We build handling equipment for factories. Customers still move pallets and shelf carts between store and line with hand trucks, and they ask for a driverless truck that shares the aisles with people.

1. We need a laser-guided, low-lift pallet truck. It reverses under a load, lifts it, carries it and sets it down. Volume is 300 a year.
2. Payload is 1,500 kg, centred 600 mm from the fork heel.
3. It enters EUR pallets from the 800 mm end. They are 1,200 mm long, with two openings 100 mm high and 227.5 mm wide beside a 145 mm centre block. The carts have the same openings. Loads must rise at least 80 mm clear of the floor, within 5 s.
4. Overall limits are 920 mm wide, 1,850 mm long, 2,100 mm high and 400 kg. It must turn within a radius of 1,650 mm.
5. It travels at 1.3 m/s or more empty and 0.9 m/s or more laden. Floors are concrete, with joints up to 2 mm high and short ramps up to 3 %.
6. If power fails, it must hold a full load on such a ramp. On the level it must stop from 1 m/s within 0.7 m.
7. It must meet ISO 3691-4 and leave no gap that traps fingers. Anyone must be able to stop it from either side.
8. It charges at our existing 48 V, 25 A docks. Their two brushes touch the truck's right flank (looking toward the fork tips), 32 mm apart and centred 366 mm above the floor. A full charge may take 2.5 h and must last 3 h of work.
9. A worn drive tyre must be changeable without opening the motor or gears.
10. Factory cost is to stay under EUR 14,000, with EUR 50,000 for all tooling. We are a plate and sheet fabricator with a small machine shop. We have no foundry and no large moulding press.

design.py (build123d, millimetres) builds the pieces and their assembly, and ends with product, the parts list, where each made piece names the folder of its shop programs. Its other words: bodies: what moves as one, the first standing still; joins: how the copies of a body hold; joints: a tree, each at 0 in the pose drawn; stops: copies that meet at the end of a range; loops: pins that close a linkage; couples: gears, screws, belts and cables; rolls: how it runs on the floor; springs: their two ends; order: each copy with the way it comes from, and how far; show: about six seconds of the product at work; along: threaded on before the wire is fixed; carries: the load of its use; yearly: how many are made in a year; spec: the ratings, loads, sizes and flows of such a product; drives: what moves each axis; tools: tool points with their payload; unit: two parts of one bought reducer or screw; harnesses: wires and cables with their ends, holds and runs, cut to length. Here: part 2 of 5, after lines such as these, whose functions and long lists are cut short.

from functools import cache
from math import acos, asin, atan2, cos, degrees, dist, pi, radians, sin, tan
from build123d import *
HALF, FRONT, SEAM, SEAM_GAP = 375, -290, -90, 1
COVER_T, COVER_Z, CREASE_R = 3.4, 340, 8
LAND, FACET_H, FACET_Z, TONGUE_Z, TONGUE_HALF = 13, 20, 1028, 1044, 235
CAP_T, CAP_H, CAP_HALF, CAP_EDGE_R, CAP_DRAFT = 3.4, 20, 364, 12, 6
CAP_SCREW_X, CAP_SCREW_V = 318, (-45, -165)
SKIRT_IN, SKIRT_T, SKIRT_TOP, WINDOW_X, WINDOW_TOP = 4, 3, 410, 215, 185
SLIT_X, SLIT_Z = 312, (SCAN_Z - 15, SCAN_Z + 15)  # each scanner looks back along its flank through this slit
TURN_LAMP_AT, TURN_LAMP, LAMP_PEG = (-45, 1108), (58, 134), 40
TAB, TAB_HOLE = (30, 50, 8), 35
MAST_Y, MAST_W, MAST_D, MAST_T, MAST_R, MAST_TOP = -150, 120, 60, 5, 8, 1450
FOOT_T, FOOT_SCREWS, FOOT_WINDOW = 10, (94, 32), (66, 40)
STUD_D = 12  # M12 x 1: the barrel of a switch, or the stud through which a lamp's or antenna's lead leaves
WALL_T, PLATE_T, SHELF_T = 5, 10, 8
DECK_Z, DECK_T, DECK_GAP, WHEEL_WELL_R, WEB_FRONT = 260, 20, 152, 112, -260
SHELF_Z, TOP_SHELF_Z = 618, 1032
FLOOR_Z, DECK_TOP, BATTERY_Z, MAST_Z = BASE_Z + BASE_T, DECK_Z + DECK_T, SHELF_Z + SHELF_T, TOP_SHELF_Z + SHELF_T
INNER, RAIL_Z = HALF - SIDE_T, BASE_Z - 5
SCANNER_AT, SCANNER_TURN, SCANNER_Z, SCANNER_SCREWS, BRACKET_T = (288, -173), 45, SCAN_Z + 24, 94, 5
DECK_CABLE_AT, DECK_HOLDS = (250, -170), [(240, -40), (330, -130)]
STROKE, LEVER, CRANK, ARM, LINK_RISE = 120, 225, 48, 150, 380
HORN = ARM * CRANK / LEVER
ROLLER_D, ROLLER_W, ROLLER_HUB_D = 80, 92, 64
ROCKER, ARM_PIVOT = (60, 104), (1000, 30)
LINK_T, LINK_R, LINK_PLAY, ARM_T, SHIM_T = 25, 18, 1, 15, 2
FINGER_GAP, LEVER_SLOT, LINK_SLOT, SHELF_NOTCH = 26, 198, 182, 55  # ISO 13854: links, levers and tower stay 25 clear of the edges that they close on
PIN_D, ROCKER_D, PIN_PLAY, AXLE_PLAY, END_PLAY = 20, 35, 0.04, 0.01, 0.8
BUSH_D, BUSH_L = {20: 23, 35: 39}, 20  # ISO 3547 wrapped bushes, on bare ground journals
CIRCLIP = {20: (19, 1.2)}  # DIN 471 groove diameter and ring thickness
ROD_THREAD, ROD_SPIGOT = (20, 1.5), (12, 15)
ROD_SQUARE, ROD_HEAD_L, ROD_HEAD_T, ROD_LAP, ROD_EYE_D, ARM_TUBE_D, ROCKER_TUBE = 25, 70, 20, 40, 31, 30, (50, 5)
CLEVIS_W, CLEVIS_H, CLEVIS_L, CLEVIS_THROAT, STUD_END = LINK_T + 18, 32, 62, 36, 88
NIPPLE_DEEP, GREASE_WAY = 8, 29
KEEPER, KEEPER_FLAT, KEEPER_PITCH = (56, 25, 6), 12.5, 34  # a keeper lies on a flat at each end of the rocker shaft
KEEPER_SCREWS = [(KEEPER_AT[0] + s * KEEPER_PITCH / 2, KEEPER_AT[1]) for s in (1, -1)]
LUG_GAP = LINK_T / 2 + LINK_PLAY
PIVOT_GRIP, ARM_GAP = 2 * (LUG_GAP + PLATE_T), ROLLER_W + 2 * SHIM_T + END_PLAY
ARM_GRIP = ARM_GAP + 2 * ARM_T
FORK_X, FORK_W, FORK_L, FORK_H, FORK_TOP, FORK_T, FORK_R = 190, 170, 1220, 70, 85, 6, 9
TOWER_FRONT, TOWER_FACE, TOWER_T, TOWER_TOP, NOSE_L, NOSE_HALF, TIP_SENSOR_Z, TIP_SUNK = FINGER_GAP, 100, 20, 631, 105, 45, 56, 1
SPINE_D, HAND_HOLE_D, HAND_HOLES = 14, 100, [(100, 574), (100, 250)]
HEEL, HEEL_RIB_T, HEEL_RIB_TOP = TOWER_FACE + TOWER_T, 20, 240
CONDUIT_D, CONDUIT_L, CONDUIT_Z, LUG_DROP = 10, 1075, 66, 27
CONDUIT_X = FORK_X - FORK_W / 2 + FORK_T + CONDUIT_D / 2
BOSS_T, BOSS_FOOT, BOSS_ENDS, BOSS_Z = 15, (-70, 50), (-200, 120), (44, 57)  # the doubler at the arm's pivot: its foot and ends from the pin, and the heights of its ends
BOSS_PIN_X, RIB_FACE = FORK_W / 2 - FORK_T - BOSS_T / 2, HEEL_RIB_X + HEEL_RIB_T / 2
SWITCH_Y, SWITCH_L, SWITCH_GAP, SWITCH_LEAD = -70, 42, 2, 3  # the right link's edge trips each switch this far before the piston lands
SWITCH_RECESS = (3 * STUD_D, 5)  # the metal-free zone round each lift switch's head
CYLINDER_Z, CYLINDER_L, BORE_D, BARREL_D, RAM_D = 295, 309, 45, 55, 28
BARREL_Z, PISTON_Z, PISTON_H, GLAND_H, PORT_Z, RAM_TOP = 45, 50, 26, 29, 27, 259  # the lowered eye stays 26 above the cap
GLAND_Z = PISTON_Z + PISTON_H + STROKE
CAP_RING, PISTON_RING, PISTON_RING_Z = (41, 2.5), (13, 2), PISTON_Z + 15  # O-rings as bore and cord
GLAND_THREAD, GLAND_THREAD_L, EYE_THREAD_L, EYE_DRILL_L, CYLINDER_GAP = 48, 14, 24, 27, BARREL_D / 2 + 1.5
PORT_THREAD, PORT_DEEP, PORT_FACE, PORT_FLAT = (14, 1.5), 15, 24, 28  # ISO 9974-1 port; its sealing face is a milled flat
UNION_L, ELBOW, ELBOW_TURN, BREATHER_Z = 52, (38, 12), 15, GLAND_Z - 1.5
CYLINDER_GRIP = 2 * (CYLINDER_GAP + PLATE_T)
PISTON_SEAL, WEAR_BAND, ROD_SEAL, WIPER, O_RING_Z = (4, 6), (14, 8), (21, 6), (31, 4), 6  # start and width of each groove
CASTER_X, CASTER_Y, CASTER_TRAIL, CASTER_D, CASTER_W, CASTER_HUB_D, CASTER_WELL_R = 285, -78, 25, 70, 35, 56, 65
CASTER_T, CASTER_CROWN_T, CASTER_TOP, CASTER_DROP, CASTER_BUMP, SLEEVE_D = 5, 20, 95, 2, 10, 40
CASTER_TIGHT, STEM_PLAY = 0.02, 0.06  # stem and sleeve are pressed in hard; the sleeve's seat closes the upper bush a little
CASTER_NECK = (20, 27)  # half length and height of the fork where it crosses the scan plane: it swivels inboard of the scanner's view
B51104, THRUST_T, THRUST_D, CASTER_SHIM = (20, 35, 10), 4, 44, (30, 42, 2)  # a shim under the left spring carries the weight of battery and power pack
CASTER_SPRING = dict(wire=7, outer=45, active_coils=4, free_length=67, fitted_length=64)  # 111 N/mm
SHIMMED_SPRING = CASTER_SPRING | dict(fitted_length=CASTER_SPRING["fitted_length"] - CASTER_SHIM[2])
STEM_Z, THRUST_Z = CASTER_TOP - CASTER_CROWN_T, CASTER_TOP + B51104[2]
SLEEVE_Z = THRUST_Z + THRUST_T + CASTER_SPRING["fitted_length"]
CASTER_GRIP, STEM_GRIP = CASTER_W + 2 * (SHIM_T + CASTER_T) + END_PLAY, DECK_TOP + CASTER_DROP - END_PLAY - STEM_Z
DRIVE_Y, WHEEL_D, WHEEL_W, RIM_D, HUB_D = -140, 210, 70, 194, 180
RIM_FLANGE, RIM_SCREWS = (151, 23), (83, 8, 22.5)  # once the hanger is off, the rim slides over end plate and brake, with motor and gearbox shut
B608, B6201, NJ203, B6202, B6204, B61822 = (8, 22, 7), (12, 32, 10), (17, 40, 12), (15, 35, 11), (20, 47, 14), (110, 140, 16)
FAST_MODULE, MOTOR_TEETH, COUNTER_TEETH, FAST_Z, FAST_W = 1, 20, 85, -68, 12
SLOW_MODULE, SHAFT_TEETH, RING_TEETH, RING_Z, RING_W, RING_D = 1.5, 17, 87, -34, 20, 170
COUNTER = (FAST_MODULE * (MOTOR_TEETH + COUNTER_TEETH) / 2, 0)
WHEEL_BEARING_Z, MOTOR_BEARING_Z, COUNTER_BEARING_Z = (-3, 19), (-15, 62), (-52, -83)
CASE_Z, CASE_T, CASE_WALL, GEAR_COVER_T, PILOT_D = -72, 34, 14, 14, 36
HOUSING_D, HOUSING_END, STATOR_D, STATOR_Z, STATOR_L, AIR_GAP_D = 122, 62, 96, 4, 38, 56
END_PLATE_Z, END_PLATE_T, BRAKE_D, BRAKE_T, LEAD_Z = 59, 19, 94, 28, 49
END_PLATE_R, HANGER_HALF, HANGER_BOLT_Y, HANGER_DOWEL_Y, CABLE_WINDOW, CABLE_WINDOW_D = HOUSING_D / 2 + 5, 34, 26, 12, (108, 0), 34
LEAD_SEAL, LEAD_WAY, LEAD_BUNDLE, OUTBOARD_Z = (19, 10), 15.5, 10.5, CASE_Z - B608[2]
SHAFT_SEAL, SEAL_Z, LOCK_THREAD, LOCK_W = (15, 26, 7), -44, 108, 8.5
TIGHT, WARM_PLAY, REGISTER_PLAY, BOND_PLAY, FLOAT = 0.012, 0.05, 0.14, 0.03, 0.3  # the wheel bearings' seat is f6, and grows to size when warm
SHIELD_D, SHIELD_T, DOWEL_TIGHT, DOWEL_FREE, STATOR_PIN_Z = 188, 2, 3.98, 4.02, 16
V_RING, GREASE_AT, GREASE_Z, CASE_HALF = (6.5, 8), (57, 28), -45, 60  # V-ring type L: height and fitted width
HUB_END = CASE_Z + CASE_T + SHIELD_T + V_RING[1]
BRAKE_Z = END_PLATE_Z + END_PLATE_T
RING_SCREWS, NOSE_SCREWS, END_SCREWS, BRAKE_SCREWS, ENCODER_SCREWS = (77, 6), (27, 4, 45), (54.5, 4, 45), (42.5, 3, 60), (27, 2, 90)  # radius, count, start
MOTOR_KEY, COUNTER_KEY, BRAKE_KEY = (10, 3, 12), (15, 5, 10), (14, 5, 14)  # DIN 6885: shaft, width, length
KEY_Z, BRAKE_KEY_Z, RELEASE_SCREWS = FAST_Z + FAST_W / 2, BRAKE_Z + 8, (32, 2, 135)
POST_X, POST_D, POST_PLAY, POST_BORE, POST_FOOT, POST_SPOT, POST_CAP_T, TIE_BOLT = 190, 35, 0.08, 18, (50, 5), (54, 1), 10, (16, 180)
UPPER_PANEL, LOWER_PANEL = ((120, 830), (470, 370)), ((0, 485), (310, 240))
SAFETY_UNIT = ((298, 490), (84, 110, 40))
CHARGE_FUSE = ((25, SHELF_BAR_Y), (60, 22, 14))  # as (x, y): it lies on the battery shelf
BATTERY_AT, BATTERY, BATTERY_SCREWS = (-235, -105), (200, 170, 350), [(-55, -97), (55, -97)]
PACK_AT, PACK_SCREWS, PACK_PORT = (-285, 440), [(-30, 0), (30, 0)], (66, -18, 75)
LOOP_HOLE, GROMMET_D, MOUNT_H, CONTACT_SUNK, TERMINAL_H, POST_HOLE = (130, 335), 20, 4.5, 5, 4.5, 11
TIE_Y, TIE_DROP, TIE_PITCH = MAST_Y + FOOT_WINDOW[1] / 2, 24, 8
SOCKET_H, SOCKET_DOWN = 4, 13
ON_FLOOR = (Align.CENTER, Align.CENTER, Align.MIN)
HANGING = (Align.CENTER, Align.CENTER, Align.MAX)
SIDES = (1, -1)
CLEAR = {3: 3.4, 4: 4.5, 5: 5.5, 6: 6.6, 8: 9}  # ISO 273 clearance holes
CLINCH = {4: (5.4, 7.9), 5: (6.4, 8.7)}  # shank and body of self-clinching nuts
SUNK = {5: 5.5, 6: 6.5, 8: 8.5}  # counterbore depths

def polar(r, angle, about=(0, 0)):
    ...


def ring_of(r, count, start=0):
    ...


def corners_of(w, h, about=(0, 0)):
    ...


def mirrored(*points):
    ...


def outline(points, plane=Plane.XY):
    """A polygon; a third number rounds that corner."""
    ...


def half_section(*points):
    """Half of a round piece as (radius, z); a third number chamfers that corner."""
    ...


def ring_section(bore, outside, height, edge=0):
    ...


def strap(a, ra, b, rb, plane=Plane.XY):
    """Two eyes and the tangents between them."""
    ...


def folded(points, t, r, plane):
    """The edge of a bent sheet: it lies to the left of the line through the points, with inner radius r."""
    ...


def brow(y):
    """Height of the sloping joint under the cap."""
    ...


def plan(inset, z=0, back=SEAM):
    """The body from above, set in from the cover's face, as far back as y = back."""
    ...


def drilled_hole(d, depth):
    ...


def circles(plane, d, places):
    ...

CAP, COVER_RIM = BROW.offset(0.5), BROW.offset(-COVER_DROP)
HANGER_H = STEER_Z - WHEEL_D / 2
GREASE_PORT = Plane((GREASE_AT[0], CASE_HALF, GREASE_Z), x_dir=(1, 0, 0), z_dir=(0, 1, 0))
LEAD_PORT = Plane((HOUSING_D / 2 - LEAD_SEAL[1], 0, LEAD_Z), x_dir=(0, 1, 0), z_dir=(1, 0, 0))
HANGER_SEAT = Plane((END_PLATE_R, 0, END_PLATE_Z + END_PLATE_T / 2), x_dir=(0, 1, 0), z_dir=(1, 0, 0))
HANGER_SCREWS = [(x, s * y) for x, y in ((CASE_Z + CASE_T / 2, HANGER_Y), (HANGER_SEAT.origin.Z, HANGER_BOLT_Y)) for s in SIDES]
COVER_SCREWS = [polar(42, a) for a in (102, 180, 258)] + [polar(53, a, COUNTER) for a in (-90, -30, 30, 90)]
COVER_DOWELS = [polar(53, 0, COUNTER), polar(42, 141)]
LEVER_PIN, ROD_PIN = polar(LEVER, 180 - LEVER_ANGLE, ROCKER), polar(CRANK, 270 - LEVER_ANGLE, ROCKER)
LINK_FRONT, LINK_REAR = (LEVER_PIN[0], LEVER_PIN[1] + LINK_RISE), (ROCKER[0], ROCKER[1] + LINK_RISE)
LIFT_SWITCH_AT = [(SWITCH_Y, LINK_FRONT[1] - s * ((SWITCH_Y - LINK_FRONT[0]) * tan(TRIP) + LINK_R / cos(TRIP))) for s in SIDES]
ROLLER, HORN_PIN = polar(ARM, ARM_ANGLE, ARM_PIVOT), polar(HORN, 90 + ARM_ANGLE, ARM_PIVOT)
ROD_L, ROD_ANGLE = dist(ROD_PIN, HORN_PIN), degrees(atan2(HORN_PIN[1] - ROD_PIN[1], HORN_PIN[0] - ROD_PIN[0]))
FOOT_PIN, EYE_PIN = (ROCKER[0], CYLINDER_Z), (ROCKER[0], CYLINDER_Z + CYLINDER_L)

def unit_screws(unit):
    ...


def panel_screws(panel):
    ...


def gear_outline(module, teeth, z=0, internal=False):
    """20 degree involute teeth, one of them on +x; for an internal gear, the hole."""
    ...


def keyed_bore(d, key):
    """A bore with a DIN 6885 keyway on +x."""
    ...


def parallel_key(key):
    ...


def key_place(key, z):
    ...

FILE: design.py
def make_back_wall():
    with BuildPart() as part:
        low, high = SLIT_Z
        extrude(outline(mirrored((INNER, FLOOR_Z), (INNER, low), (SLIT_X, low, 5), (SLIT_X, high, 5), (INNER, high), (INNER, int(brow(-WALL_T)))), Plane.XZ), WALL_T)
        with BuildSketch(Plane.XZ):
            with Locations(mirrored((FORK_X, ROCKER[1] + STROKE / 2))):
                RectangleRounded(2 * LUG_GAP, LEVER_SLOT, 4)
            with Locations(mirrored((FORK_X, LINK_FRONT[1]))):
                RectangleRounded(2 * LUG_GAP, LINK_SLOT, 4)
            with Locations((0, CYLINDER_Z + PORT_Z)):
                Circle(17)
            with Locations(LOOP_HOLE):
                Circle(GROMMET_D / 2)
            with Locations(unit_screws(SAFETY_UNIT)):
                Circle(4 / 2)
            with Locations(panel_screws(UPPER_PANEL) + panel_screws(LOWER_PANEL)):
                Circle(5 / 2)
            with Locations(PACK_AT), Locations(PACK_SCREWS):
                Circle(CLEAR[8] / 2)
            with Locations((BATTERY_AT[0], 900)), GridLocations(18, 0, 8, 1):
                SlotOverall(90, 6, rotation=90)
        extrude(amount=WALL_T, mode=Mode.SUBTRACT)
    return part.part


def shelf_outline(inset):
    """A floor between the side plates, in front of the back wall."""
    with BuildSketch() as sketch:
        add(plan(inset))
        add(outline(mirrored((INNER, SEAM), (INNER, -WALL_T))))
    return sketch.sketch


def make_deck():
    """Its seats are cut in the welded lower frame, 250 high; back wall and side plates are then stitched to its edges, 100 and more from the posts' seats."""
    with BuildPart() as part:
        extrude(shelf_outline(SKIRT_IN + SKIRT_T + 2), DECK_T)
        extrude(outline(mirrored((DECK_GAP, FRONT), (DECK_GAP, -28, 50))), DECK_T, mode=Mode.SUBTRACT)
        extrude(circles(Plane.XY.offset(DECK_T), POST_SPOT[0], mirrored((POST_X, DRIVE_Y))), -POST_SPOT[1], mode=Mode.SUBTRACT)
        for at, d in (((POST_X, DRIVE_Y), TIE_BOLT[0]), ((CASTER_X, CASTER_Y), SLEEVE_D), (DECK_CABLE_AT, 30), *[(at, CLEAR[6]) for at in DECK_HOLDS]):
            with Locations(mirrored(at)):
                Hole(d / 2)
    return part.part


def make_battery_shelf():
    with BuildPart() as part:
        extrude(shelf_outline(18), SHELF_T)
        with BuildSketch():
            with Locations((25, -72)):
                RectangleRounded(270, 110, 15)
            with Locations((288, -51)):
                RectangleRounded(128, 68, 15)
            with Locations((20, -195)):
                RectangleRounded(260, 90, 25)
            with Locations(mirrored((FORK_X, 0))):
                RectangleRounded(2 * LUG_GAP, 2 * SHELF_NOTCH, 4)
            with Locations(BATTERY_AT), Locations(BATTERY_SCREWS):
                Circle(8 / 2)
            with Locations(unit_screws(CHARGE_FUSE)):
                Circle(4 / 2)
        extrude(amount=SHELF_T, mode=Mode.SUBTRACT)
    return part.part


def make_top_shelf():
    with BuildPart() as part:
        extrude(shelf_outline(LAND + COVER_T + 1), SHELF_T)
        with BuildSketch():
            with Locations(mirrored((210, -110))):
                RectangleRounded(170, 196, 20)
            with Locations((0, MAST_Y)):
                RectangleRounded(*FOOT_WINDOW, 12)
                with Locations(corners_of(*FOOT_SCREWS)):
                    Circle(CLEAR[8] / 2)
        extrude(amount=SHELF_T, mode=Mode.SUBTRACT)
    return part.part


def upright_plate(points, thickness, *holes):
    """A plate in the y-z plane with holes as ((y, z), diameter)."""
    with BuildPart() as part:
        extrude(outline(points, Plane.YZ), thickness / 2, both=True)
        for at, d in holes:
            with Locations(Plane.YZ * Pos(at)):
                Hole(d / 2)
    return part.part


def make_lever_web():
    """Reaches to the skirt, so that no hand gets from a scanner's window to the wheel and gears."""
    return upright_plate([(WEB_FRONT, FLOOR_Z), (-WALL_T, FLOOR_Z), (-WALL_T, DECK_Z), (WEB_FRONT, DECK_Z)], PLATE_T, (LEVER_PIN, PIN_D))


def make_link_lug():
    y, z = LINK_FRONT
    return upright_plate([(y - 28, z - 28, 25), (SEAM, z - 28, 40), (-WALL_T, z - 90), (-WALL_T, SHELF_Z), (y - 28, SHELF_Z)], PLATE_T, (LINK_FRONT, PIN_D))


def make_switch_lug():
    """The outer right link lug, which carries both lift switches; their heads stand free in recesses, 1 behind the face that guides the link."""
    y, z = LINK_FRONT
    edge = [(y - 28, z - 28, 25), (SWITCH_Y - 28, z - 28, 10), (SWITCH_Y - 16, z - 58, 15), (-WALL_T, z - 90), (-WALL_T, SHELF_Z), (y - 28, SHELF_Z)]
    with BuildPart() as part:
        add(upright_plate(edge, PLATE_T, (LINK_FRONT, PIN_D), *[(at, STUD_D) for at in LIFT_SWITCH_AT]))
        extrude(circles(Plane.YZ.offset(-PLATE_T / 2), SWITCH_RECESS[0], LIFT_SWITCH_AT), SWITCH_RECESS[1], mode=Mode.SUBTRACT)
    return part.part


def make_cylinder_rib():
    """Its underside keeps a finger's room over the raised rocker tube."""
    (y, z), low = FOOT_PIN, ROCKER[1] + STROKE + ROCKER_TUBE[0] / 2 + FINGER_GAP
    return upright_plate([(0, DECK_Z), (SPINE_D, DECK_Z), (2 * SPINE_D, low), (y + 26, low, 20), (y + 26, z + 25, 20), (SPINE_D, z + 210), (SPINE_D, BATTERY_Z, 5), (0, BATTERY_Z)], PLATE_T, (FOOT_PIN, PIN_D))


def make_cover_tab():
    with BuildPart() as part:
        half, rest = TAB[0] / 2, TAB[1] - TAB_HOLE
        extrude(outline(mirrored((half, -TAB_HOLE), (half, rest, 8))), -TAB[2])
        Hole(8 / 2)
    return part.part


def make_tie_plate():
    """Hangs under the mast's foot; each cable is tied to a bridge between two slots."""
    with BuildPart() as part:
        extrude(outline(mirrored((38, 0), (38, -TIE_DROP - 10, 4)), Plane.XZ), 2, dir=(0, 1, 0))
        with BuildSketch(Plane.XZ), Locations((0, -TIE_DROP)), GridLocations(TIE_PITCH, 0, 9, 1):
            SlotOverall(11, 3.5, rotation=90)
        extrude(amount=-2, mode=Mode.SUBTRACT)
    return part.part


def make_scanner_guard():
    low, roof = FLOOR_Z - SCANNER_Z, WINDOW_TOP - SCANNER_Z - 12
    with BuildPart() as part:
        extrude(folded([(roof, 72), (roof, 0), (low, 0)], BRACKET_T, 5, Plane.YZ), SCANNER_SCREWS / 2 + 9, both=True)
        wing = SCANNER_SCREWS / 2 + 9
        extrude(outline(mirrored((26, low), (26, -18), (wing, -12, 5), (wing, 12, 5), (36, 26), (36, roof + 10))), 100, both=True, mode=Mode.INTERSECT)
        fillet(part.edges().filter_by(Axis.Y).group_by(Axis.Z)[-1], 20)
        with Locations((0, 16)):
            Hole(11)
        with GridLocations(SCANNER_SCREWS, 0, 2, 1):
            Hole(5 / 2)
    return part.part


def make_cap_bracket():
    """In the cap's frame: its flange lies under the cap, its foot stands on the top shelf."""
    top, (rear, front) = CAP_H - CAP_T, CAP_SCREW_V
    with BuildPart() as part:
        extrude(folded([(10, top), (-18, top), (-18, -200)], 3, 3, Plane.XZ.offset(-rear - 10)), rear - front + 20, dir=(0, -1, 0))
        for point, way in (((0, 0, MAST_Z), (0, 0, 1)), ((0, -30, 0), (0, -1, 0))):
            at = CAP.to_local_coords(Vector(point))
            split(bisect_by=Plane(at, z_dir=CAP.to_local_coords(Vector(point) + Vector(way)) - at))
        lamp = CAP.to_local_coords(Vector(0, *TURN_LAMP_AT))
        extrude(strap((lamp.Y, lamp.Z), 14, (lamp.Y + 40, lamp.Z), 14, Plane.YZ), 30, both=True, mode=Mode.SUBTRACT)
        with Locations([(0, v) for v in CAP_SCREW_V]):
            Hole(CLINCH[5][0] / 2)
    return part.part


# ---------------------------------------------------------------- fork frame, a MIG weldment

def make_tower_plate():
    wide, narrow, low = FORK_X + FORK_W / 2, RIB_FACE + 6, FORK_TOP - FORK_H
    with BuildPart() as part:
        extrude(outline(mirrored((FORK_X - 24, low), (FORK_X - 24, FORK_TOP - 7, 3), (FORK_X + 24, FORK_TOP - 7, 3), (FORK_X + 24, low), (wide, low),
                                 (wide, FORK_TOP + 25, 20), (narrow, FORK_TOP + 130, 40), (narrow, TOWER_TOP + PLATE_T + 8, 12)), Plane.XZ), TOWER_T)
        for d, places in ((CONDUIT_D - 2, mirrored((CONDUIT_X, CONDUIT_Z))), (HAND_HOLE_D, mirrored(*HAND_HOLES)), (STUD_D, [(0, TIP_SENSOR_Z)])):
            extrude(circles(Plane.XZ, d, places), TOWER_T, mode=Mode.SUBTRACT)
    return part.part


def make_blanking_plug():
    """Shuts a hand hole, through which the cylinder's circlips and the cable ties are reached."""
    r, grip = HAND_HOLE_D / 2, TOWER_T + 0.1
    with BuildPart() as part:
        revolve(half_section((0, -2), (r + 4, -2, 1), (r + 4, 0), (r - 0.1, 0), (r - 0.1, grip), (r + 0.5, grip), (r - 0.6, grip + 3), (r - 1.6, grip + 3), (r - 1.6, 0), (0, 0)), Axis.Z)
        with Locations((0, 0, 4)), PolarLocations(r, 8):
            Box(10, 16, grip, align=ON_FLOOR, mode=Mode.SUBTRACT)
    return part.part


def make_tower_cheek():
    back, low = TOWER_FACE, ROCKER[1] - 26
    return upright_plate([(TOWER_FRONT, low, 15), (back, low), (back, TOWER_TOP), (TOWER_FRONT, TOWER_TOP)], PLATE_T,
                         (ROCKER, ROCKER_D), (LINK_REAR, PIN_D), (EYE_PIN, 32), (FOOT_PIN, 32))


def make_heel_rib():
    """Is bored in line with the cheek, and reaches down behind the swing of the clevis pin's circlip to take the fork's pull."""
    toe, low, front, knee = TOWER_FACE - 10, FORK_TOP - FORK_H, TOWER_FRONT + 4, ROCKER[1] - 26
    return upright_plate([(toe, low, 6), (TOWER_FACE, low), (TOWER_FACE, HEEL_RIB_TOP), (front, HEEL_RIB_TOP, 30), (front, knee, 15), (toe, knee, 20)], HEEL_RIB_T, (ROCKER, ROCKER_D),
                         *[(at, 6) for at in KEEPER_SCREWS])


def make_tower_top():
    half, notch = FORK_X + PIVOT_GRIP / 2 + 8, CYLINDER_GRIP / 2 + FINGER_GAP
    with BuildPart() as part:
        extrude(outline(mirrored((notch, SPINE_D + FINGER_GAP, 10), (notch + SPINE_D, TOWER_FRONT, 10), (half, TOWER_FRONT, 8), (half, TOWER_FACE))), PLATE_T)
    return part.part


def make_tower_lug():
    back, front = TOWER_FACE - ROCKER[0], SPINE_D + FINGER_GAP - ROCKER[0]
    return upright_plate([(front, -26, 20), (back, -50), (back, LUG_DROP), (front, LUG_DROP)], PLATE_T, ((0, 0), PIN_D))


def make_fork():
    """Before bending, its top is milled half through from below, to give the lowered roller room under a closed face."""
    half, low = FORK_W / 2, FORK_TOP - FORK_H
    with BuildPart() as part:
        extrude(folded(mirrored((half, low), (half, FORK_TOP)), FORK_T, FORK_R, Plane.XZ), FORK_L - NOSE_L, dir=(0, 1, 0))
        with BuildSketch(Plane.XY.offset(FORK_TOP - FORK_T)):
            with Locations((0, ROLLER[0] - HEEL)):
                RectangleRounded(ROLLER_W + 7, ROLLER_D + 10, 10)
        extrude(amount=FORK_T / 2, mode=Mode.SUBTRACT)
        with Locations(Plane.YZ * Pos(ARM_PIVOT[0] - HEEL, ARM_PIVOT[1])):
            Hole(PIN_D / 2)
    return part.part


def make_fork_nose():
    with BuildPart() as part:
        extrude(outline(mirrored((FORK_W / 2, 0), (NOSE_HALF, NOSE_L, 17))), -FORK_T)
    return part.part


def make_nose_band():
    with BuildPart() as part:
        edge = folded(mirrored((FORK_W / 2 - 0.7, 1.8), (NOSE_HALF, NOSE_L)), WALL_T, 12, Plane.XY.offset(-FORK_T))
        extrude(edge, 46, dir=(0, 0, -1))
        with Locations(Plane.XZ * Pos(0, TIP_SENSOR_Z - FORK_TOP)):
            Hole(STUD_D / 2)
    return part.part


def tube(bore, outside, length, edge=0):
    with BuildPart() as part:
        revolve(ring_section(bore, outside, length, edge), Axis.Z)
    return part.part


def make_conduit():
    return tube(CONDUIT_D - 3, CONDUIT_D, CONDUIT_L)


def make_pivot_boss():
    """A doubler, welded all round inside the fork's wall, whose tapered ends spread the arm pin's load. The roll pin is driven in from below, and on through to take it out."""
    low, (knee, top), (front, rear) = FORK_TOP - FORK_H, BOSS_Z, BOSS_ENDS
    edge = [(front, knee, 5), *[(y, low) for y in BOSS_FOOT], (rear, knee, 5), (rear, top, 5), (front, top, 5)]
    with BuildPart() as part:
        add(upright_plate(edge, BOSS_T, ((0, ARM_PIVOT[1]), PIN_D)))
        Cylinder(3, top, align=ON_FLOOR, mode=Mode.SUBTRACT)
    return part.part


# ---------------------------------------------------------------- lift linkage

def make_rocker_crank():
    with BuildPart() as part:
        extrude(strap((0, 0), 27.5, (-LEVER, 0), LINK_R, Plane.YZ), LINK_T / 2, both=True)
        extrude(strap((0, 0), 34, (0, -CRANK), 21, Plane.YZ), LINK_T / 2, both=True)
        fillet([e for e in part.edges().filter_by(Axis.X) if -CRANK < e.center().Y < 0 and abs(e.center().Z) > 20 and e.center().Z > -CRANK], 12)
        for at, d in (((0, 0), ROCKER_D), ((-LEVER, 0), PIN_D), ((0, -CRANK), PIN_D)):
            with Locations(Plane.YZ * Pos(at)):
                Hole(BUSH_D[d] / 2)
    return part.part


def make_rocker_tube():
    return tube(ROCKER_TUBE[0] - 2 * ROCKER_TUBE[1], ROCKER_TUBE[0], 2 * FORK_X - LINK_T)


def make_rocker_shaft():
    half = RIB_FACE + KEEPER[2]
    with BuildPart() as part:
        add(plain_pin(ROCKER_D - PIN_PLAY, -half, half))
        with Locations([(0, KEEPER_FLAT, s * half) for s in SIDES]):
            Box(ROCKER_D, ROCKER_D, 2 * KEEPER[2] + END_PLAY, align=(Align.CENTER, Align.MIN, Align.CENTER), mode=Mode.SUBTRACT)
    return part.part


def make_shaft_keeper():
    w, h, t = KEEPER
    return upright_plate(mirrored((w / 2, -h / 2, 3), (w / 2, h / 2, 3)), t, *[(at, CLEAR[6]) for at in mirrored((KEEPER_PITCH / 2, 0))])


def make_arm_pin():
    r, half = (PIN_D - PIN_PLAY) / 2, FORK_W / 2
    with BuildPart() as part:
        revolve(half_section((0, -half), (r, -half, 1), (r, half, 1), (0, half)), Axis.Z)
        with Locations(Plane.XZ * Pos(0, BOSS_PIN_X)):
            Hole(3)
    return part.part


def make_upper_link():
    with BuildPart() as part:
        extrude(strap((0, 0), LINK_R, (-LEVER, 0), LINK_R, Plane.YZ), LINK_T / 2, both=True)
        with Locations(Plane.YZ), Locations((0, 0), (-LEVER, 0)):
            Hole(BUSH_D[PIN_D] / 2)
    return part.part


def pin_end(d, grip):
    return grip + END_PLAY + CIRCLIP[d][1] + 3.1


def headed_pin(d, grip, play=PIN_PLAY):
    """The head bears on z = 0; a DIN 471 groove lies just past the grip."""
    r, root, start, end = (d - play) / 2, CIRCLIP[d][0] / 2, grip + END_PLAY, pin_end(d, grip)
    with BuildPart() as part:
        revolve(half_section((0, -3), (d / 2 + 2, -3, 0.5), (d / 2 + 2, 0), (r, 0), (r, start), (root, start), (root, end - 3), (r, end - 3), (r, end, 1), (0, end)), Axis.Z)
    return part.part


def seated_pin(d, grip, wall, play=PIN_PLAY, tight=TIGHT):
    """A seat under the head is pressed into the first wall, so that the pin can't turn; head and circlip keep it in."""
    with BuildPart() as part:
        add(headed_pin(d, grip, play))
        Cylinder(d / 2 + tight, wall - 0.5, align=ON_FLOOR)
    return part.part


def make_pivot_pin():
    return seated_pin(PIN_D, PIVOT_GRIP, PLATE_T)


def make_cylinder_pin():
    return seated_pin(PIN_D, CYLINDER_GRIP, PLATE_T)


def clevis_pin_blank():
    return seated_pin(PIN_D, CLEVIS_W, (CLEVIS_W - LINK_T - LINK_PLAY) / 2)


def make_clevis_pin():
    """Grease goes from a nipple in its outer end to the middle of the crank's bush, square to the load."""
    end = pin_end(PIN_D, CLEVIS_W)
    with BuildPart() as part:
        add(clevis_pin_blank())
        with Locations((0, 0, end)):
            Cylinder(6 / 2, NIPPLE_DEEP, align=HANGING, mode=Mode.SUBTRACT)
            add(drilled_hole(5, GREASE_WAY), mode=Mode.SUBTRACT)
        extrude(circles(Plane.XZ, 3, [(0, CLEVIS_W / 2)]), PIN_D, mode=Mode.SUBTRACT)
    return part.part


def make_horn_pin():
    """Pressed flush into the first arm plate; the fork's two doublers shut it in."""
    r, seat = (PIN_D - PIN_PLAY) / 2, PIN_D / 2 + TIGHT
    with BuildPart() as part:
        revolve(half_section((0, 0), (seat, 0, 0.5), (seat, ARM_T - 0.5), (r, ARM_T - 0.5), (r, ARM_GRIP, 0.5), (0, ARM_GRIP)), Axis.Z)
    return part.part


def make_roller_axle():
    return seated_pin(PIN_D, ARM_GRIP, ARM_T, AXLE_PLAY)


def make_caster_axle():
    return seated_pin(PIN_D, CASTER_GRIP, CASTER_T, AXLE_PLAY)


def make_clevis():
    r = CLEVIS_H / 2
    with BuildPart() as part:
        extrude(outline([(-r - 1, -r, 10), (CLEVIS_L, -r), (CLEVIS_L, r), (-r - 1, r, 10)], Plane.YZ), CLEVIS_W / 2, both=True)
        Box(LINK_T + LINK_PLAY, 2 * CLEVIS_THROAT, CLEVIS_H, mode=Mode.SUBTRACT)
        with Locations(Plane.YZ):
            Hole(PIN_D / 2)
        with Locations(Plane.XZ):
            Hole(ROD_THREAD[0] / 2)
    return part.part


def make_rod_stud():
    tip, r, spigot, deep = STUD_END - CLEVIS_THROAT - 4, ROD_THREAD[0] / 2, ROD_SPIGOT[0] / 2 - 0.15, ROD_SPIGOT[1]
    with BuildPart() as part:
        revolve(half_section((0, -deep), (spigot, -deep, 1), (spigot, 0), (11, 0), (11, 6, 0.5), (r - 1.15, 6), (r - 1.15, 10), (r, 10), (r, tip, 1), (0, tip)), Axis.Z)
    return part.part


def make_push_rod():
    with BuildPart() as part:
        Box(ROD_SQUARE, ROD_SQUARE, ROD_L - STUD_END - ROD_HEAD_L, align=ON_FLOOR)
        with Locations(-Plane.XY):
            add(drilled_hole(ROD_SPIGOT[0], ROD_SPIGOT[1] + 1), mode=Mode.SUBTRACT)
    return part.part


def make_rod_head():
    """One laps each side of the rod and meets the eye at a bush; its neck clears the arm's tube when the forks are up."""
    h, tail = ROD_SQUARE / 2, -ROD_HEAD_L - ROD_LAP
    edge = [(tail, 5 - h, 3), (-ROD_HEAD_L, 3 - h), (-50, 3 - h), (-38, -4.5, 20), (0, -4.5), (0, h - 3), (-ROD_HEAD_L, h - 3), (tail, h - 5, 3)]
    return upright_plate(edge, ROD_HEAD_T, ((0, 0), ROD_EYE_D))


def make_rod_eye():
    return tube(BUSH_D[PIN_D], ROD_EYE_D, ARM_GAP - 1, 0.5)


def make_arm_plate():
    with BuildPart() as part:
        for eyes in (((0, 0), 17, (ARM, 0), 19), ((0, HORN), 15, (ARM, 0), 19), ((0, 0), 17, (0, HORN), 15)):
            extrude(strap(*eyes, Plane.YZ), ARM_T / 2, both=True)
        extrude(outline([(0, 0), (ARM, 0), (0, HORN)], Plane.YZ), ARM_T / 2, both=True)
        for at, d in (((0, 0), BUSH_D[PIN_D]), ((ARM, 0), PIN_D), ((0, HORN), PIN_D)):
            with Locations(Plane.YZ * Pos(at)):
                Hole(d / 2)
    return part.part


def make_arm_tube():
    return tube(BUSH_D[PIN_D], ARM_TUBE_D, ARM_GAP, 0.5)


# ---------------------------------------------------------------- cylinder

def cylinder_base_blank():
    r, spigot = BARREL_D / 2, BORE_D / 2 - 0.05
    with BuildPart() as part:
        revolve(half_section((0, -20), (r, -20, 4), (r, BARREL_Z, 2), (spigot, BARREL_Z), (spigot, PISTON_Z, 0.5), (16, PISTON_Z), (16, PISTON_Z - 12),
                             (4, PISTON_Z - 12), (4, PORT_Z - 5), (0, PORT_Z - 5)), Axis.Z)
    return part.part


def make_cylinder_base():
    (d, pitch), port = PORT_THREAD, Plane.XZ.offset(PORT_FACE) * Pos(0, PORT_Z)
    with BuildPart() as part:
        add(cylinder_base_blank())
        with Locations(Plane.YZ):
            Hole(BUSH_D[PIN_D] / 2)
        with Locations(port):
            Box(BARREL_D, PORT_FLAT, BARREL_D, align=ON_FLOOR, mode=Mode.SUBTRACT)
            Cylinder(d / 2, PORT_DEEP, align=HANGING, mode=Mode.SUBTRACT)
            add(drilled_hole(d - pitch, PORT_FACE), mode=Mode.SUBTRACT)
    return part.part


def make_barrel():
    length = GLAND_Z + GLAND_H - BARREL_Z
    start = length - GLAND_THREAD_L
    with BuildPart() as part:
        revolve(half_section((BORE_D / 2, 0), (BARREL_D / 2, 0, 2), (BARREL_D / 2, length, 0.5), (GLAND_THREAD / 2, length), (GLAND_THREAD / 2, start),
                             (GLAND_THREAD / 2 + 0.2, start), (GLAND_THREAD / 2 + 0.2, start - 3), (GLAND_THREAD / 2 - 0.54 * 1.5, start - 3), (BORE_D / 2, start - 5)), Axis.Z)
        extrude(circles(Plane.XZ, 5, [(0, BREATHER_Z - BARREL_Z)]), BARREL_D, mode=Mode.SUBTRACT)  # M5 for the rod side's breather
    return part.part


def groove(r, root, place):
    start, width = place
    return [(r, start), (root, start), (root, start + width), (r, start + width)]


def make_piston():
    r = BORE_D / 2 - 0.2
    with BuildPart() as part:
        revolve(half_section((8.05, 0, 0.5), (r, 0, 1), *groove(r, BORE_D / 2 - 4, PISTON_SEAL), *groove(r, BORE_D / 2 - 1.5, WEAR_BAND), (r, PISTON_H, 1), (8.05, PISTON_H, 0.5)), Axis.Z)
    return part.part


def make_piston_rod():
    r, low, seat = RAM_D / 2 - 0.03, PISTON_Z - 10, PISTON_Z + PISTON_H
    with BuildPart() as part:
        revolve(half_section((0, low), (8, low, 1.3), *groove(8, 6.5, (PISTON_Z + 1, 4)), *groove(8, PISTON_RING[0] / 2, (PISTON_RING_Z - 1.4, 2.8)),
                             (8, seat), (r, seat), (r, RAM_TOP, 1.5), (6.5, RAM_TOP), (6.5, RAM_TOP + 4), (8, RAM_TOP + 4), (8, RAM_TOP + 20, 1.3), (0, RAM_TOP + 20)), Axis.Z)
    return part.part


def make_cylinder_cap():
    r, bore, top, thread = BORE_D / 2 - 0.03, RAM_D / 2, GLAND_H + 8, GLAND_THREAD / 2
    with BuildPart() as part:
        revolve(half_section((bore, 0, 0.5), (r, 0, 1), *groove(r, BORE_D / 2 - 2, (O_RING_Z - 1.7, 3.4)), (r, GLAND_H - 13), (thread, GLAND_H - 13, 1), (thread, GLAND_H - 3),
                             (r, GLAND_H - 3), (r, GLAND_H), (BARREL_D / 2, GLAND_H), (BARREL_D / 2, top, 1), (bore + 2.5, top, 0.5), (bore + 2.5, sum(WIPER)),
                             *groove(bore, bore + 4, WIPER)[2::-1], *groove(bore, bore + 4, ROD_SEAL)[::-1]), Axis.Z)
        with Locations([(*at, top) for at in ring_of(22.5, 2, 90)]):
            add(drilled_hole(4, 4.6), mode=Mode.SUBTRACT)  # for a pin spanner
    return part.part


def cylinder_eye_blank():
    with BuildPart() as part:
        revolve(half_section((0, RAM_TOP - CYLINDER_L), (BARREL_D / 2, RAM_TOP - CYLINDER_L, 8), (BARREL_D / 2, 22, 4), (0, 22)), Axis.Z)
    return part.part


def make_cylinder_eye():
    with BuildPart() as part:
        add(cylinder_eye_blank())
        with Locations(-Plane.XY.offset(RAM_TOP - CYLINDER_L)):  # blind, so that the bush is backed all round
            Cylinder(16 / 2, EYE_THREAD_L, align=HANGING, mode=Mode.SUBTRACT)
            add(drilled_hole(14, EYE_DRILL_L), mode=Mode.SUBTRACT)
        with Locations(Plane.YZ):
            Hole(BUSH_D[PIN_D] / 2)
    return part.part


def make_piston_seal():
    return tube(BORE_D - 8, BORE_D + 1, PISTON_SEAL[1] - 1)


def make_wear_band():
    with BuildPart() as part:
        revolve(ring_section(BORE_D - 3, BORE_D - 0.06, WEAR_BAND[1] - 0.1), Axis.Z, 354)
    return part.part


def make_rod_seal():
    return tube(RAM_D - 1, RAM_D + 8.4, ROD_SEAL[1] - 1)


def make_wiper():
    r, h = RAM_D / 2, WIPER[1]
    with BuildPart() as part:
        revolve(half_section((r + 0.5, 0), (r + 4.1, 0), (r + 4.1, h), (r + 2.2, h), (r + 0.6, h + 3), (r - 0.4, h + 3), (r + 0.5, h)), Axis.Z)
    return part.part


def o_ring(bore, cord):
    with BuildPart() as part:
        Torus((bore + cord) / 2, cord / 2)
    return part.part


def make_hose_union():
    """Reaches through the back wall, so that a spanner gets at the hose's nut from the front."""
    r = PORT_THREAD[0] / 2
    with BuildPart() as part:
        revolve(half_section((3, -12), (r, -12, 1), (r, UNION_L, 1), (3, UNION_L)), Axis.Z)
        add(nut(2 * r, 19, UNION_L - 10))
    return part.part


def make_hose_elbow():
    """The hose's crimped end; its swivel nut draws it onto the union's cone at z = 0."""
    reach, rise = ELBOW
    with BuildPart() as part:
        with BuildLine(Plane.XZ) as way:
            FilletPolyline((0, 0), (0, rise), (-reach, rise), radius=8)
        with Locations((0, 0, -8)):
            add(nut(PORT_THREAD[0], 17, 8))
        add(nut(6, 17, 3))
        sweep(circles(Plane.XY, 10, [(0, 0)]), way.wire())
        extrude(circles(Plane.YZ.offset(-reach), 14, [(0, rise)]), 24)
        sweep(circles(Plane.XY, 6, [(0, 0)]), way.wire(), mode=Mode.SUBTRACT)
    return part.part


def screwed_nipple(d, length, across, *head):
    """A threaded shank under z = 0, and a hexagon under the given head."""
    with BuildPart() as part:
        revolve(half_section((0, -length), (d / 2, -length, 0.5), (d / 2, 3), *head), Axis.Z)
        add(nut(d, across, 3))
        Hole(0.75)
    return part.part


def make_breather():
    return screwed_nipple(5, 4, 8, (3.5, 3), (3, 6, 0.5), (0, 6))

def make_power_pack():
    """Valve block on z = 0, motor above it, tank below, start contactor and lowering valve in front."""
    with BuildPart() as part:
        Box(100, 60, 104, align=ON_FLOOR)
        with BuildSketch(Plane.ZX.offset(30)):
            with Locations((54, 0)):
                Circle(46)
        extrude(amount=135)
        fillet(part.edges().sort_by(Axis.Y)[-1], 10)
        with BuildSketch(Plane.ZX.offset(-30)):
            with Locations((54, 0)):
                RectangleRounded(96, 96, 18)
        extrude(amount=-98)
        with Locations((20, 5, 104)):
            Box(46, 44, 38, align=ON_FLOOR)
        with Locations((-28, 0, 104)):
            Cylinder(17, 48, align=ON_FLOOR)
        extrude(circles(Plane.YZ.offset(50), 16, [PACK_PORT[1:]]), PACK_PORT[0] - 50)
        extrude(circles(Plane.YZ.offset(-50), 22, [PACK_PORT[1:]]), -20)  # pressure switch
        with BuildSketch(Plane.YZ.offset(-50)), Locations((8, 36)):
            RegularPolygon(9.5, 6, major_radius=False)
        extrude(amount=-18)  # the relief valve's sealed cap
        extrude(circles(Plane.XY, 8, PACK_SCREWS), 16, mode=Mode.SUBTRACT)
    return part.part


# ---------------------------------------------------------------- rollers and casters

def idler_hub(d, width):
    seat, h, floor = (B6204[1] - TIGHT) / 2, width / 2, width / 2 - B6204[2]
    with BuildPart() as part:
        revolve(half_section((seat, -h, 0.5), (d / 2, -h), (d / 2, h), (seat, h, 0.5), (seat, floor), (seat - 3, floor), (seat - 3, -floor), (seat, -floor)), Axis.Z)
    return part.part


def tyre(bore, d, width, edge):
    with BuildPart() as part:
        revolve(half_section((bore / 2, -width / 2), (d / 2, -width / 2, edge), (d / 2, width / 2, edge), (bore / 2, width / 2)), Axis.Z)
    return part.part


def make_roller_hub():
    return idler_hub(ROLLER_HUB_D, ROLLER_W)


def make_roller_tyre():
    return tyre(ROLLER_HUB_D, ROLLER_D, ROLLER_W, 2)


def make_caster_hub():
    return idler_hub(CASTER_HUB_D, CASTER_W)


def make_caster_tyre():
    return tyre(CASTER_HUB_D, CASTER_D, CASTER_W, 2)


def make_caster_crown():
    """The thrust bearing stands on z = 0. The stem's seat is reamed once the cheeks are welded on."""
    with BuildPart() as part:
        half = CASTER_GRIP / 2 - CASTER_T
        extrude(outline(mirrored((half, -CASTER_NECK[0]), (half, CASTER_NECK[0]))), -CASTER_CROWN_T)
        Hole(PIN_D / 2)
    return part.part


def make_caster_cheek():
    y, z, (half, neck) = CASTER_TRAIL, CASTER_D / 2 - CASTER_TOP, CASTER_NECK
    edge = [(-half, 0), (-half, -neck - 4), (y - 14, z - 19, 15), (y + 19, z - 19, 15), (y + 19, z + 10, 15), (half, -neck, 10), (half, 0)]
    return upright_plate(edge, CASTER_T, ((y, z), PIN_D))


def make_caster_stem():
    """A hardened kingpin, pressed up through the plated crown to its head."""
    return seated_pin(PIN_D, STEM_GRIP, CASTER_CROWN_T, STEM_PLAY, CASTER_TIGHT)


def make_pressure_plate():
    """Stands still with the spring, and caps the thrust bearing under z = 0; its tube is the bump stop."""
    top, bore, seat, r = SLEEVE_Z - CASTER_BUMP - THRUST_Z, PIN_D / 2 + 0.05, B51104[1] / 2 + 0.05, CASTER_SHIM[0] / 2 - 0.25
    with BuildPart() as part:
        revolve(half_section((bore, 0, 0.5), (seat, 0), (seat, -8, 0.5), (THRUST_D / 2, -8, 0.5), (THRUST_D / 2, THRUST_T), (r, THRUST_T), (r, top, 0.5), (bore, top)), Axis.Z)
    return part.part


def make_thrust_race():
    """Shaft washer and ball cage."""
    bore, r, top = B51104[0] / 2, B51104[1] / 2 - 0.2, B51104[2] - 3
    with BuildPart() as part:
        revolve(half_section((bore, 0, 0.3), (r, 0, 0.3), (r, 3), (r - 1, 3), (r - 1, top), (bore + 1, top), (bore + 1, 3), (bore, 3)), Axis.Z)
    return part.part


def make_thrust_washer():
    return tube(B51104[0] + 1, B51104[1], 3, 0.3)


def make_caster_sleeve():
    bore, seat, top = BUSH_D[PIN_D] / 2, SLEEVE_D / 2 + CASTER_TIGHT, DECK_TOP - SLEEVE_Z
    with BuildPart() as part:
        revolve(half_section((bore, 0, 0.5), (THRUST_D / 2, 0), (THRUST_D / 2, top - DECK_T), (seat, top - DECK_T), (seat, top, 1), (bore, top, 0.5)), Axis.Z)
    return part.part


def coil(spring):
    return tube(spring["outer"] - 2 * spring["wire"], spring["outer"], spring["fitted_length"])


def make_caster_spring():
    return coil(CASTER_SPRING)


def make_shimmed_spring():
    return coil(SHIMMED_SPRING)


# ---------------------------------------------------------------- wheel drive; both gear stages run in grease, and its socket screws are class 12.9

def make_drive_tyre():
    return tyre(RIM_D, WHEEL_D, WHEEL_W, 2)


def make_drive_rim():
    """Its flange is screwed to the hub; its other end is relieved over the V-ring."""
    (bore, step), h, relief = RIM_FLANGE, WHEEL_W / 2, RING_D / 2 + V_RING[0] + 1.5
    with BuildPart() as part:
        revolve(half_section((relief, -h, 0.5), (RIM_D / 2, -h), (RIM_D / 2, h), (bore / 2, h, 0.5), (bore / 2, step, 0.5), (HUB_D / 2, step), (HUB_D / 2, HUB_END, 1), (relief, HUB_END)), Axis.Z)
        with Locations(Plane.XY.offset(h)), Locations(ring_of(*RIM_SCREWS)):
            CounterBoreHole(CLEAR[6] / 2, 5.5, SUNK[6])
    return part.part


def make_v_ring():
    """Stretched over the ring gear, with its back on the hub at z = 0; its lip runs on the shield."""
    r, (high, wide) = RING_D / 2 - 0.3, V_RING
    with BuildPart() as part:
        revolve(half_section((r, 0), (r + 5, 0), (r + 5, -3.5), (r + 2, -4), (r + high, 1 - wide), (r + high - 0.6, -wide - 0.3), (r, -5)), Axis.Z)
    return part.part


def make_grease_nipple():
    return screwed_nipple(6, 5.5, 7, (2, 4), (2, 5.5), (3.25, 7), (2, 10), (0, 10))


def make_drive_hub():
    seat, pilot, h, floor = B61822[1] / 2 - TIGHT, (HUB_D - REGISTER_PLAY) / 2, WHEEL_W / 2, RING_Z + RING_W
    rib, neck, step = (WHEEL_BEARING_Z[0] + B61822[2], WHEEL_BEARING_Z[1]), RIM_FLANGE[0] / 2 - 0.25, RIM_FLANGE[1]
    with BuildPart() as part:
        revolve(half_section((RING_D / 2, HUB_END, 0.5), (pilot, HUB_END, 0.5), (pilot, step, 1), (neck, step), (neck, h, 0.5), (seat, h, 0.5),
                             (seat, rib[1]), (seat - 3, rib[1]), (seat - 3, rib[0]), (seat, rib[0]), (seat, floor, 0.5), (RING_D / 2, floor)), Axis.Z)
        extrude(circles(Plane.XY.offset(floor), 6, ring_of(*RING_SCREWS)), 15, mode=Mode.SUBTRACT)
        extrude(circles(Plane.XY.offset(step), 6, ring_of(*RIM_SCREWS)), -15, mode=Mode.SUBTRACT)
    return part.part


def make_ring_gear():
    rim = (RING_D - REGISTER_PLAY) / 2
    with BuildPart() as part:
        revolve(half_section((0, RING_Z), (rim, RING_Z, 0.5), (rim, RING_Z + RING_W, 1), (0, RING_Z + RING_W)), Axis.Z)
        extrude(gear_outline(SLOW_MODULE, RING_TEETH, RING_Z, internal=True), RING_W, dir=(0, 0, 1), mode=Mode.SUBTRACT)
        with Locations(ring_of(*RING_SCREWS)):
            Hole(CLEAR[6] / 2)
        extrude(circles(Plane.XY.offset(RING_Z), 11, ring_of(*RING_SCREWS)), SUNK[6], mode=Mode.SUBTRACT)
    return part.part


def make_motor_housing():
    seat, nose, shoulder, face = (B61822[0] - WARM_PLAY) / 2, CASE_Z + CASE_T + SHIELD_T, WHEEL_BEARING_Z[1] + B61822[2], RING_Z + RING_W + 2
    floor, relief = MOTOR_BEARING_Z[0], WHEEL_BEARING_Z[0] - 2
    register, bore, pocket = (HOUSING_D - REGISTER_PLAY) / 2, (STATOR_D + BOND_PLAY) / 2, (B6202[1] + BOND_PLAY) / 2
    with BuildPart() as part:
        revolve(half_section((SHAFT_SEAL[1] / 2, SEAL_Z, 0.5), (PILOT_D / 2 - 0.015, SEAL_Z, 0.5), (PILOT_D / 2 - 0.015, nose), (36, nose, 0.5), (36, face), (LOCK_THREAD / 2, face, 1),
                             *groove(LOCK_THREAD / 2, LOCK_THREAD / 2 - 1.2, (relief, 3))[:3], (seat, relief + 3, 0.5), (seat, shoulder), (seat + 4, shoulder), (seat + 4, shoulder + 2),
                             (register, shoulder + 2, 0.5), (register, HOUSING_END, 0.5), (bore, HOUSING_END, 1), (bore, STATOR_Z),
                             (STATOR_D / 2 - 3, STATOR_Z), (STATOR_D / 2 - 3, floor + B6202[2]), (pocket, floor + B6202[2], 0.5), (pocket, floor),
                             (11.5, floor), (11.5, SEAL_Z + SHAFT_SEAL[2]), (SHAFT_SEAL[1] / 2, SEAL_Z + SHAFT_SEAL[2])), Axis.Z)
        extrude(circles(Plane.XY.offset(nose), 6, ring_of(*NOSE_SCREWS)), 16, mode=Mode.SUBTRACT)
        extrude(circles(Plane.XY.offset(HOUSING_END), 6, ring_of(*END_SCREWS)), -18, mode=Mode.SUBTRACT)
        extrude(circles(Plane.YZ, LEAD_WAY, [(0, LEAD_Z)]), HOUSING_D, mode=Mode.SUBTRACT)
        extrude(circles(LEAD_PORT, LEAD_SEAL[0], [(0, 0)]), LEAD_SEAL[1], mode=Mode.SUBTRACT)
        extrude(circles(Plane.YZ, DOWEL_TIGHT, [(0, STATOR_PIN_Z)]), HOUSING_D, mode=Mode.SUBTRACT)  # a pin under the spacer keys the stator
    return part.part


def make_lead_seal():
    """Squeezed into the housing's counterbore, it closes on the glue-lined shrink sleeve round the three phase leads."""
    return tube(LEAD_BUNDLE, LEAD_SEAL[0] + 1.5, LEAD_SEAL[1], 0.5)


def make_bearing_spacer():
    return tube(B61822[0] + 0.2, B61822[0] + 9, WHEEL_BEARING_Z[1] - WHEEL_BEARING_Z[0] - B61822[2])


def make_bearing_nut():
    with BuildPart() as part:
        revolve(half_section((LOCK_THREAD / 2, 0), (59.5, 0), (59.5, 1), (63, 1), (63, LOCK_W, 0.5), (LOCK_THREAD / 2, LOCK_W)), Axis.Z)
        with Locations([(*at, LOCK_W) for at in ring_of(58.5, 4)]):
            add(drilled_hole(4, 4.6), mode=Mode.SUBTRACT)  # for a pin spanner
    return part.part


def make_stator():
    r, bore, end = STATOR_D / 2, AIR_GAP_D / 2, STATOR_Z + STATOR_L
    with BuildPart() as part:
        revolve(half_section((bore, STATOR_Z), (bore + 3, STATOR_Z), (bore + 3, STATOR_Z - 6, 2), (r - 5, STATOR_Z - 6, 2), (r - 5, STATOR_Z), (r, STATOR_Z), (r, end),
                             (r - 5, end), (r - 5, LEAD_Z + 5, 2), (bore + 3, LEAD_Z + 5, 2), (bore + 3, end), (bore, end)), Axis.Z)
        with PolarLocations(bore, 12):
            Box(5, 2.5, 200, mode=Mode.SUBTRACT)
        with Locations((r, 0)):
            Box(4, 4.1, 200, mode=Mode.SUBTRACT)  # keyway
    return part.part


def make_rotor():
    return tube(20, AIR_GAP_D - 1.2, STATOR_L, 0.5)


def make_motor_shaft():
    """The pinion lies between the front bearing and an outboard one in the gear cover."""
    stub = (B608[0] + TIGHT / 2) / 2
    front, rear = MOTOR_BEARING_Z[0] + B6202[2], MOTOR_BEARING_Z[1]
    pinion, brake, end = FAST_Z + FAST_W + 1, rear + B6202[2] + 2, BRAKE_Z + BRAKE_T + 15
    gear, journal, rotor, disc, hub = MOTOR_KEY[0] / 2 + TIGHT, (B6202[0] + TIGHT / 2) / 2, 10 + TIGHT, BRAKE_KEY[0] / 2, 4 - BOND_PLAY / 2
    with BuildPart() as part:
        revolve(half_section((0, OUTBOARD_Z), (stub, OUTBOARD_Z, 0.5), (stub, CASE_Z), (gear, CASE_Z, 0.3), (gear, pinion),
                             (journal, pinion, 1), (journal, front), (10.6, front), (10.6, STATOR_Z), (rotor, STATOR_Z),
                             (rotor, rear, 0.5), (journal, rear), (journal, brake, 0.3), (disc, brake), (disc, BRAKE_Z + 18, 0.5), (hub, BRAKE_Z + 18), (hub, end, 0.5), (0, end)), Axis.Z)
        for key, z in ((MOTOR_KEY, KEY_Z), (BRAKE_KEY, BRAKE_KEY_Z)):
            add(key_place(key, z) * parallel_key(key), mode=Mode.SUBTRACT)
    return part.part


def spur_gear(module, teeth, z, width, bore, key):
    with BuildPart() as part:
        extrude(gear_outline(module, teeth, z), width, dir=(0, 0, 1))
        extrude(keyed_bore(bore, key), 100, both=True, mode=Mode.SUBTRACT)
    return part.part


def make_motor_pinion():
    return spur_gear(FAST_MODULE, MOTOR_TEETH, FAST_Z - 1, FAST_W + 2, *MOTOR_KEY[:2])


def make_counter_gear():
    return spur_gear(FAST_MODULE, COUNTER_TEETH, FAST_Z, FAST_W, *COUNTER_KEY[:2])


def make_countershaft():
    inner, outer = COUNTER_BEARING_Z[0] + NJ203[2], COUNTER_BEARING_Z[1]
    small, gear, large = (B6201[0] + TIGHT / 2) / 2, 7.5 + TIGHT, (NJ203[0] + TIGHT) / 2
    with BuildPart() as part:
        revolve(half_section((0, outer), (small, outer, 0.5), (small, outer + B6201[2]), (gear, outer + B6201[2], 0.5), (gear, FAST_Z + FAST_W), (large, FAST_Z + FAST_W, 0.3),
                             (large, inner), (10.5, inner), (10.5, RING_Z), (0, RING_Z)), Axis.Z)
        extrude(gear_outline(SLOW_MODULE, SHAFT_TEETH, RING_Z), RING_W, dir=(0, 0, 1))
        add(key_place(COUNTER_KEY, KEY_Z) * parallel_key(COUNTER_KEY), mode=Mode.SUBTRACT)
    return part.part


def make_gear_case():
    face, floor = Plane.XY.offset(CASE_Z), Plane.XY.offset(CASE_Z + CASE_T - CASE_WALL)
    with BuildPart() as part:
        extrude(strap((0, 0), 48, COUNTER, CASE_HALF, face), CASE_T)
        extrude(outline([(COUNTER[0], -CASE_HALF), (HANGER_H, -CASE_HALF, 4), (HANGER_H, CASE_HALF, 4), (COUNTER[0], CASE_HALF)], face), CASE_T)
        extrude(strap((0, 0), 36, COUNTER, 46, face), CASE_T - CASE_WALL, mode=Mode.SUBTRACT)
        Hole(PILOT_D / 2)
        with Locations(COUNTER):
            Hole(15)
        extrude(circles(face, NJ203[1] + BOND_PLAY, [COUNTER]), COUNTER_BEARING_Z[0] + NJ203[2] - CASE_Z, mode=Mode.SUBTRACT)
        with Locations(ring_of(*NOSE_SCREWS)):
            Hole(CLEAR[6] / 2)
        extrude(circles(floor, 11, ring_of(*NOSE_SCREWS)), SUNK[6], mode=Mode.SUBTRACT)
        extrude(circles(face, 5, COVER_SCREWS), 14, mode=Mode.SUBTRACT)
        extrude(circles(face, DOWEL_TIGHT, COVER_DOWELS), 10, mode=Mode.SUBTRACT)
        extrude(circles(Plane.YZ.offset(HANGER_H), 8, [(y, z) for z, y in HANGER_SCREWS[:2]]), -23, mode=Mode.SUBTRACT)
        with Locations(GREASE_PORT):  # the grease way ends at the ring gear's teeth
            Cylinder(6 / 2, 8, align=HANGING, mode=Mode.SUBTRACT)
            add(drilled_hole(5, CASE_HALF - GREASE_AT[1] + 2), mode=Mode.SUBTRACT)
        extrude(circles(Plane.XY.offset(GREASE_Z), 3, [GREASE_AT]), CASE_WALL, mode=Mode.SUBTRACT)
    return part.part


def make_gear_shield():
    """Closes the ring gear's chamber, and is the face on which the V-ring seals."""
    with BuildPart() as part:
        extrude(circles(Plane.XY.offset(CASE_Z + CASE_T), SHIELD_D, [(0, 0)]), SHIELD_T)
        for places, d in (([(0, 0)], PILOT_D + 0.4), ([COUNTER], 31), ([GREASE_AT], 4), (ring_of(*NOSE_SCREWS), CLEAR[6])):
            with Locations(places):
                Hole(d / 2)
    return part.part


def make_gear_cover():
    face = Plane.XY.offset(CASE_Z)
    with BuildPart() as part:
        extrude(strap((0, 0), 48, COUNTER, CASE_HALF, face), -GEAR_COVER_T)
        extrude(circles(face, B6201[1] + BOND_PLAY, [COUNTER]), COUNTER_BEARING_Z[1] - FLOAT - CASE_Z, mode=Mode.SUBTRACT)
        extrude(circles(face, B6201[1] - 5, [COUNTER]), COUNTER_BEARING_Z[1] - CASE_Z - 1, mode=Mode.SUBTRACT)
        extrude(circles(face, B608[1] + BOND_PLAY, [(0, 0)]), -B608[2] - FLOAT, mode=Mode.SUBTRACT)
        extrude(circles(face, B608[1] - 5, [(0, 0)]), -B608[2] - 1, mode=Mode.SUBTRACT)
        with Locations(COVER_SCREWS):
            Hole(CLEAR[5] / 2)
        with Locations(COVER_DOWELS):
            Hole(DOWEL_FREE / 2)
    return part.part


def make_end_plate():
    face, r, shoulder = Plane.XY.offset(END_PLATE_Z), END_PLATE_R, 2 * degrees(atan2(HANGER_HALF, END_PLATE_R))
    with BuildPart() as part:
        with BuildSketch(face):
            with BuildLine():
                rim = ThreePointArc(polar(r, shoulder), (-r, 0), polar(r, -shoulder))
                Polyline(rim @ 1, (r, -HANGER_HALF), (r, HANGER_HALF), rim @ 0)
            make_face()
        extrude(amount=END_PLATE_T)
        extrude(circles(face, HOUSING_D, [(0, 0)]), HOUSING_END - END_PLATE_Z, mode=Mode.SUBTRACT)
        extrude(circles(face, B6202[1] + BOND_PLAY, [(0, 0)]), MOTOR_BEARING_Z[1] + B6202[2] + FLOAT - END_PLATE_Z, mode=Mode.SUBTRACT)
        Hole(14)
        with Locations(ring_of(*END_SCREWS)):
            Hole(CLEAR[6] / 2)
        with Locations(ring_of(*BRAKE_SCREWS)):
            Hole(4 / 2)
        extrude(circles(HANGER_SEAT, 8, mirrored((HANGER_BOLT_Y, 0))), -20, mode=Mode.SUBTRACT)
        with Locations(HANGER_SEAT), Locations(mirrored((HANGER_DOWEL_Y, 0))):
            add(drilled_hole(DOWEL_TIGHT, 10), mode=Mode.SUBTRACT)
    return part.part


def make_hanger():
    """Stands on two dowels; two long screws clamp it between steering gear and end plate."""
    with BuildPart() as part:
        with BuildSketch(HANGER_SEAT):
            Rectangle(2 * HANGER_HALF, END_PLATE_T)
            with Locations(mirrored((HANGER_BOLT_Y, 0))):
                Circle(CLEAR[8] / 2, mode=Mode.SUBTRACT)
        extrude(amount=HANGER_H - END_PLATE_R)
        extrude(circles(Plane.XY.offset(END_PLATE_Z), CABLE_WINDOW_D, [CABLE_WINDOW]), END_PLATE_T, mode=Mode.SUBTRACT)
        with Locations(-HANGER_SEAT), Locations(mirrored((HANGER_DOWEL_Y, 0))):
            add(drilled_hole(DOWEL_FREE, 10), mode=Mode.SUBTRACT)
    return part.part


def make_brake():
    with BuildPart() as part:
        revolve(half_section((11, 0), (BRAKE_D / 2, 0), (BRAKE_D / 2, BRAKE_T, 0.5), (11, BRAKE_T), (11, 14), (37, 14), (37, 2), (11, 2)), Axis.Z)
        with Locations([(*at, BRAKE_T + 1) for at in ring_of(*RELEASE_SCREWS)]):
            add(cap_screw(5, 10))  # turned in, these lift the armature, so that a dead truck can be towed
        with Locations((BRAKE_D / 2, 0, 21)):
            Box(2 * SOCKET_H, 10, 8)
        with Locations(ring_of(*BRAKE_SCREWS)):
            Hole(CLEAR[4] / 2)
        extrude(circles(Plane.XY.offset(BRAKE_T), 4, ring_of(*ENCODER_SCREWS)), -9, mode=Mode.SUBTRACT)
    return part.part


def make_brake_disc():
    with BuildPart() as part:
        extrude(circles(Plane.XY.offset(2.3), 72, [(0, 0)]), 11.4)
        extrude(keyed_bore(BRAKE_KEY[0] + 0.02, BRAKE_KEY[1]), 20, mode=Mode.SUBTRACT)
    return part.part
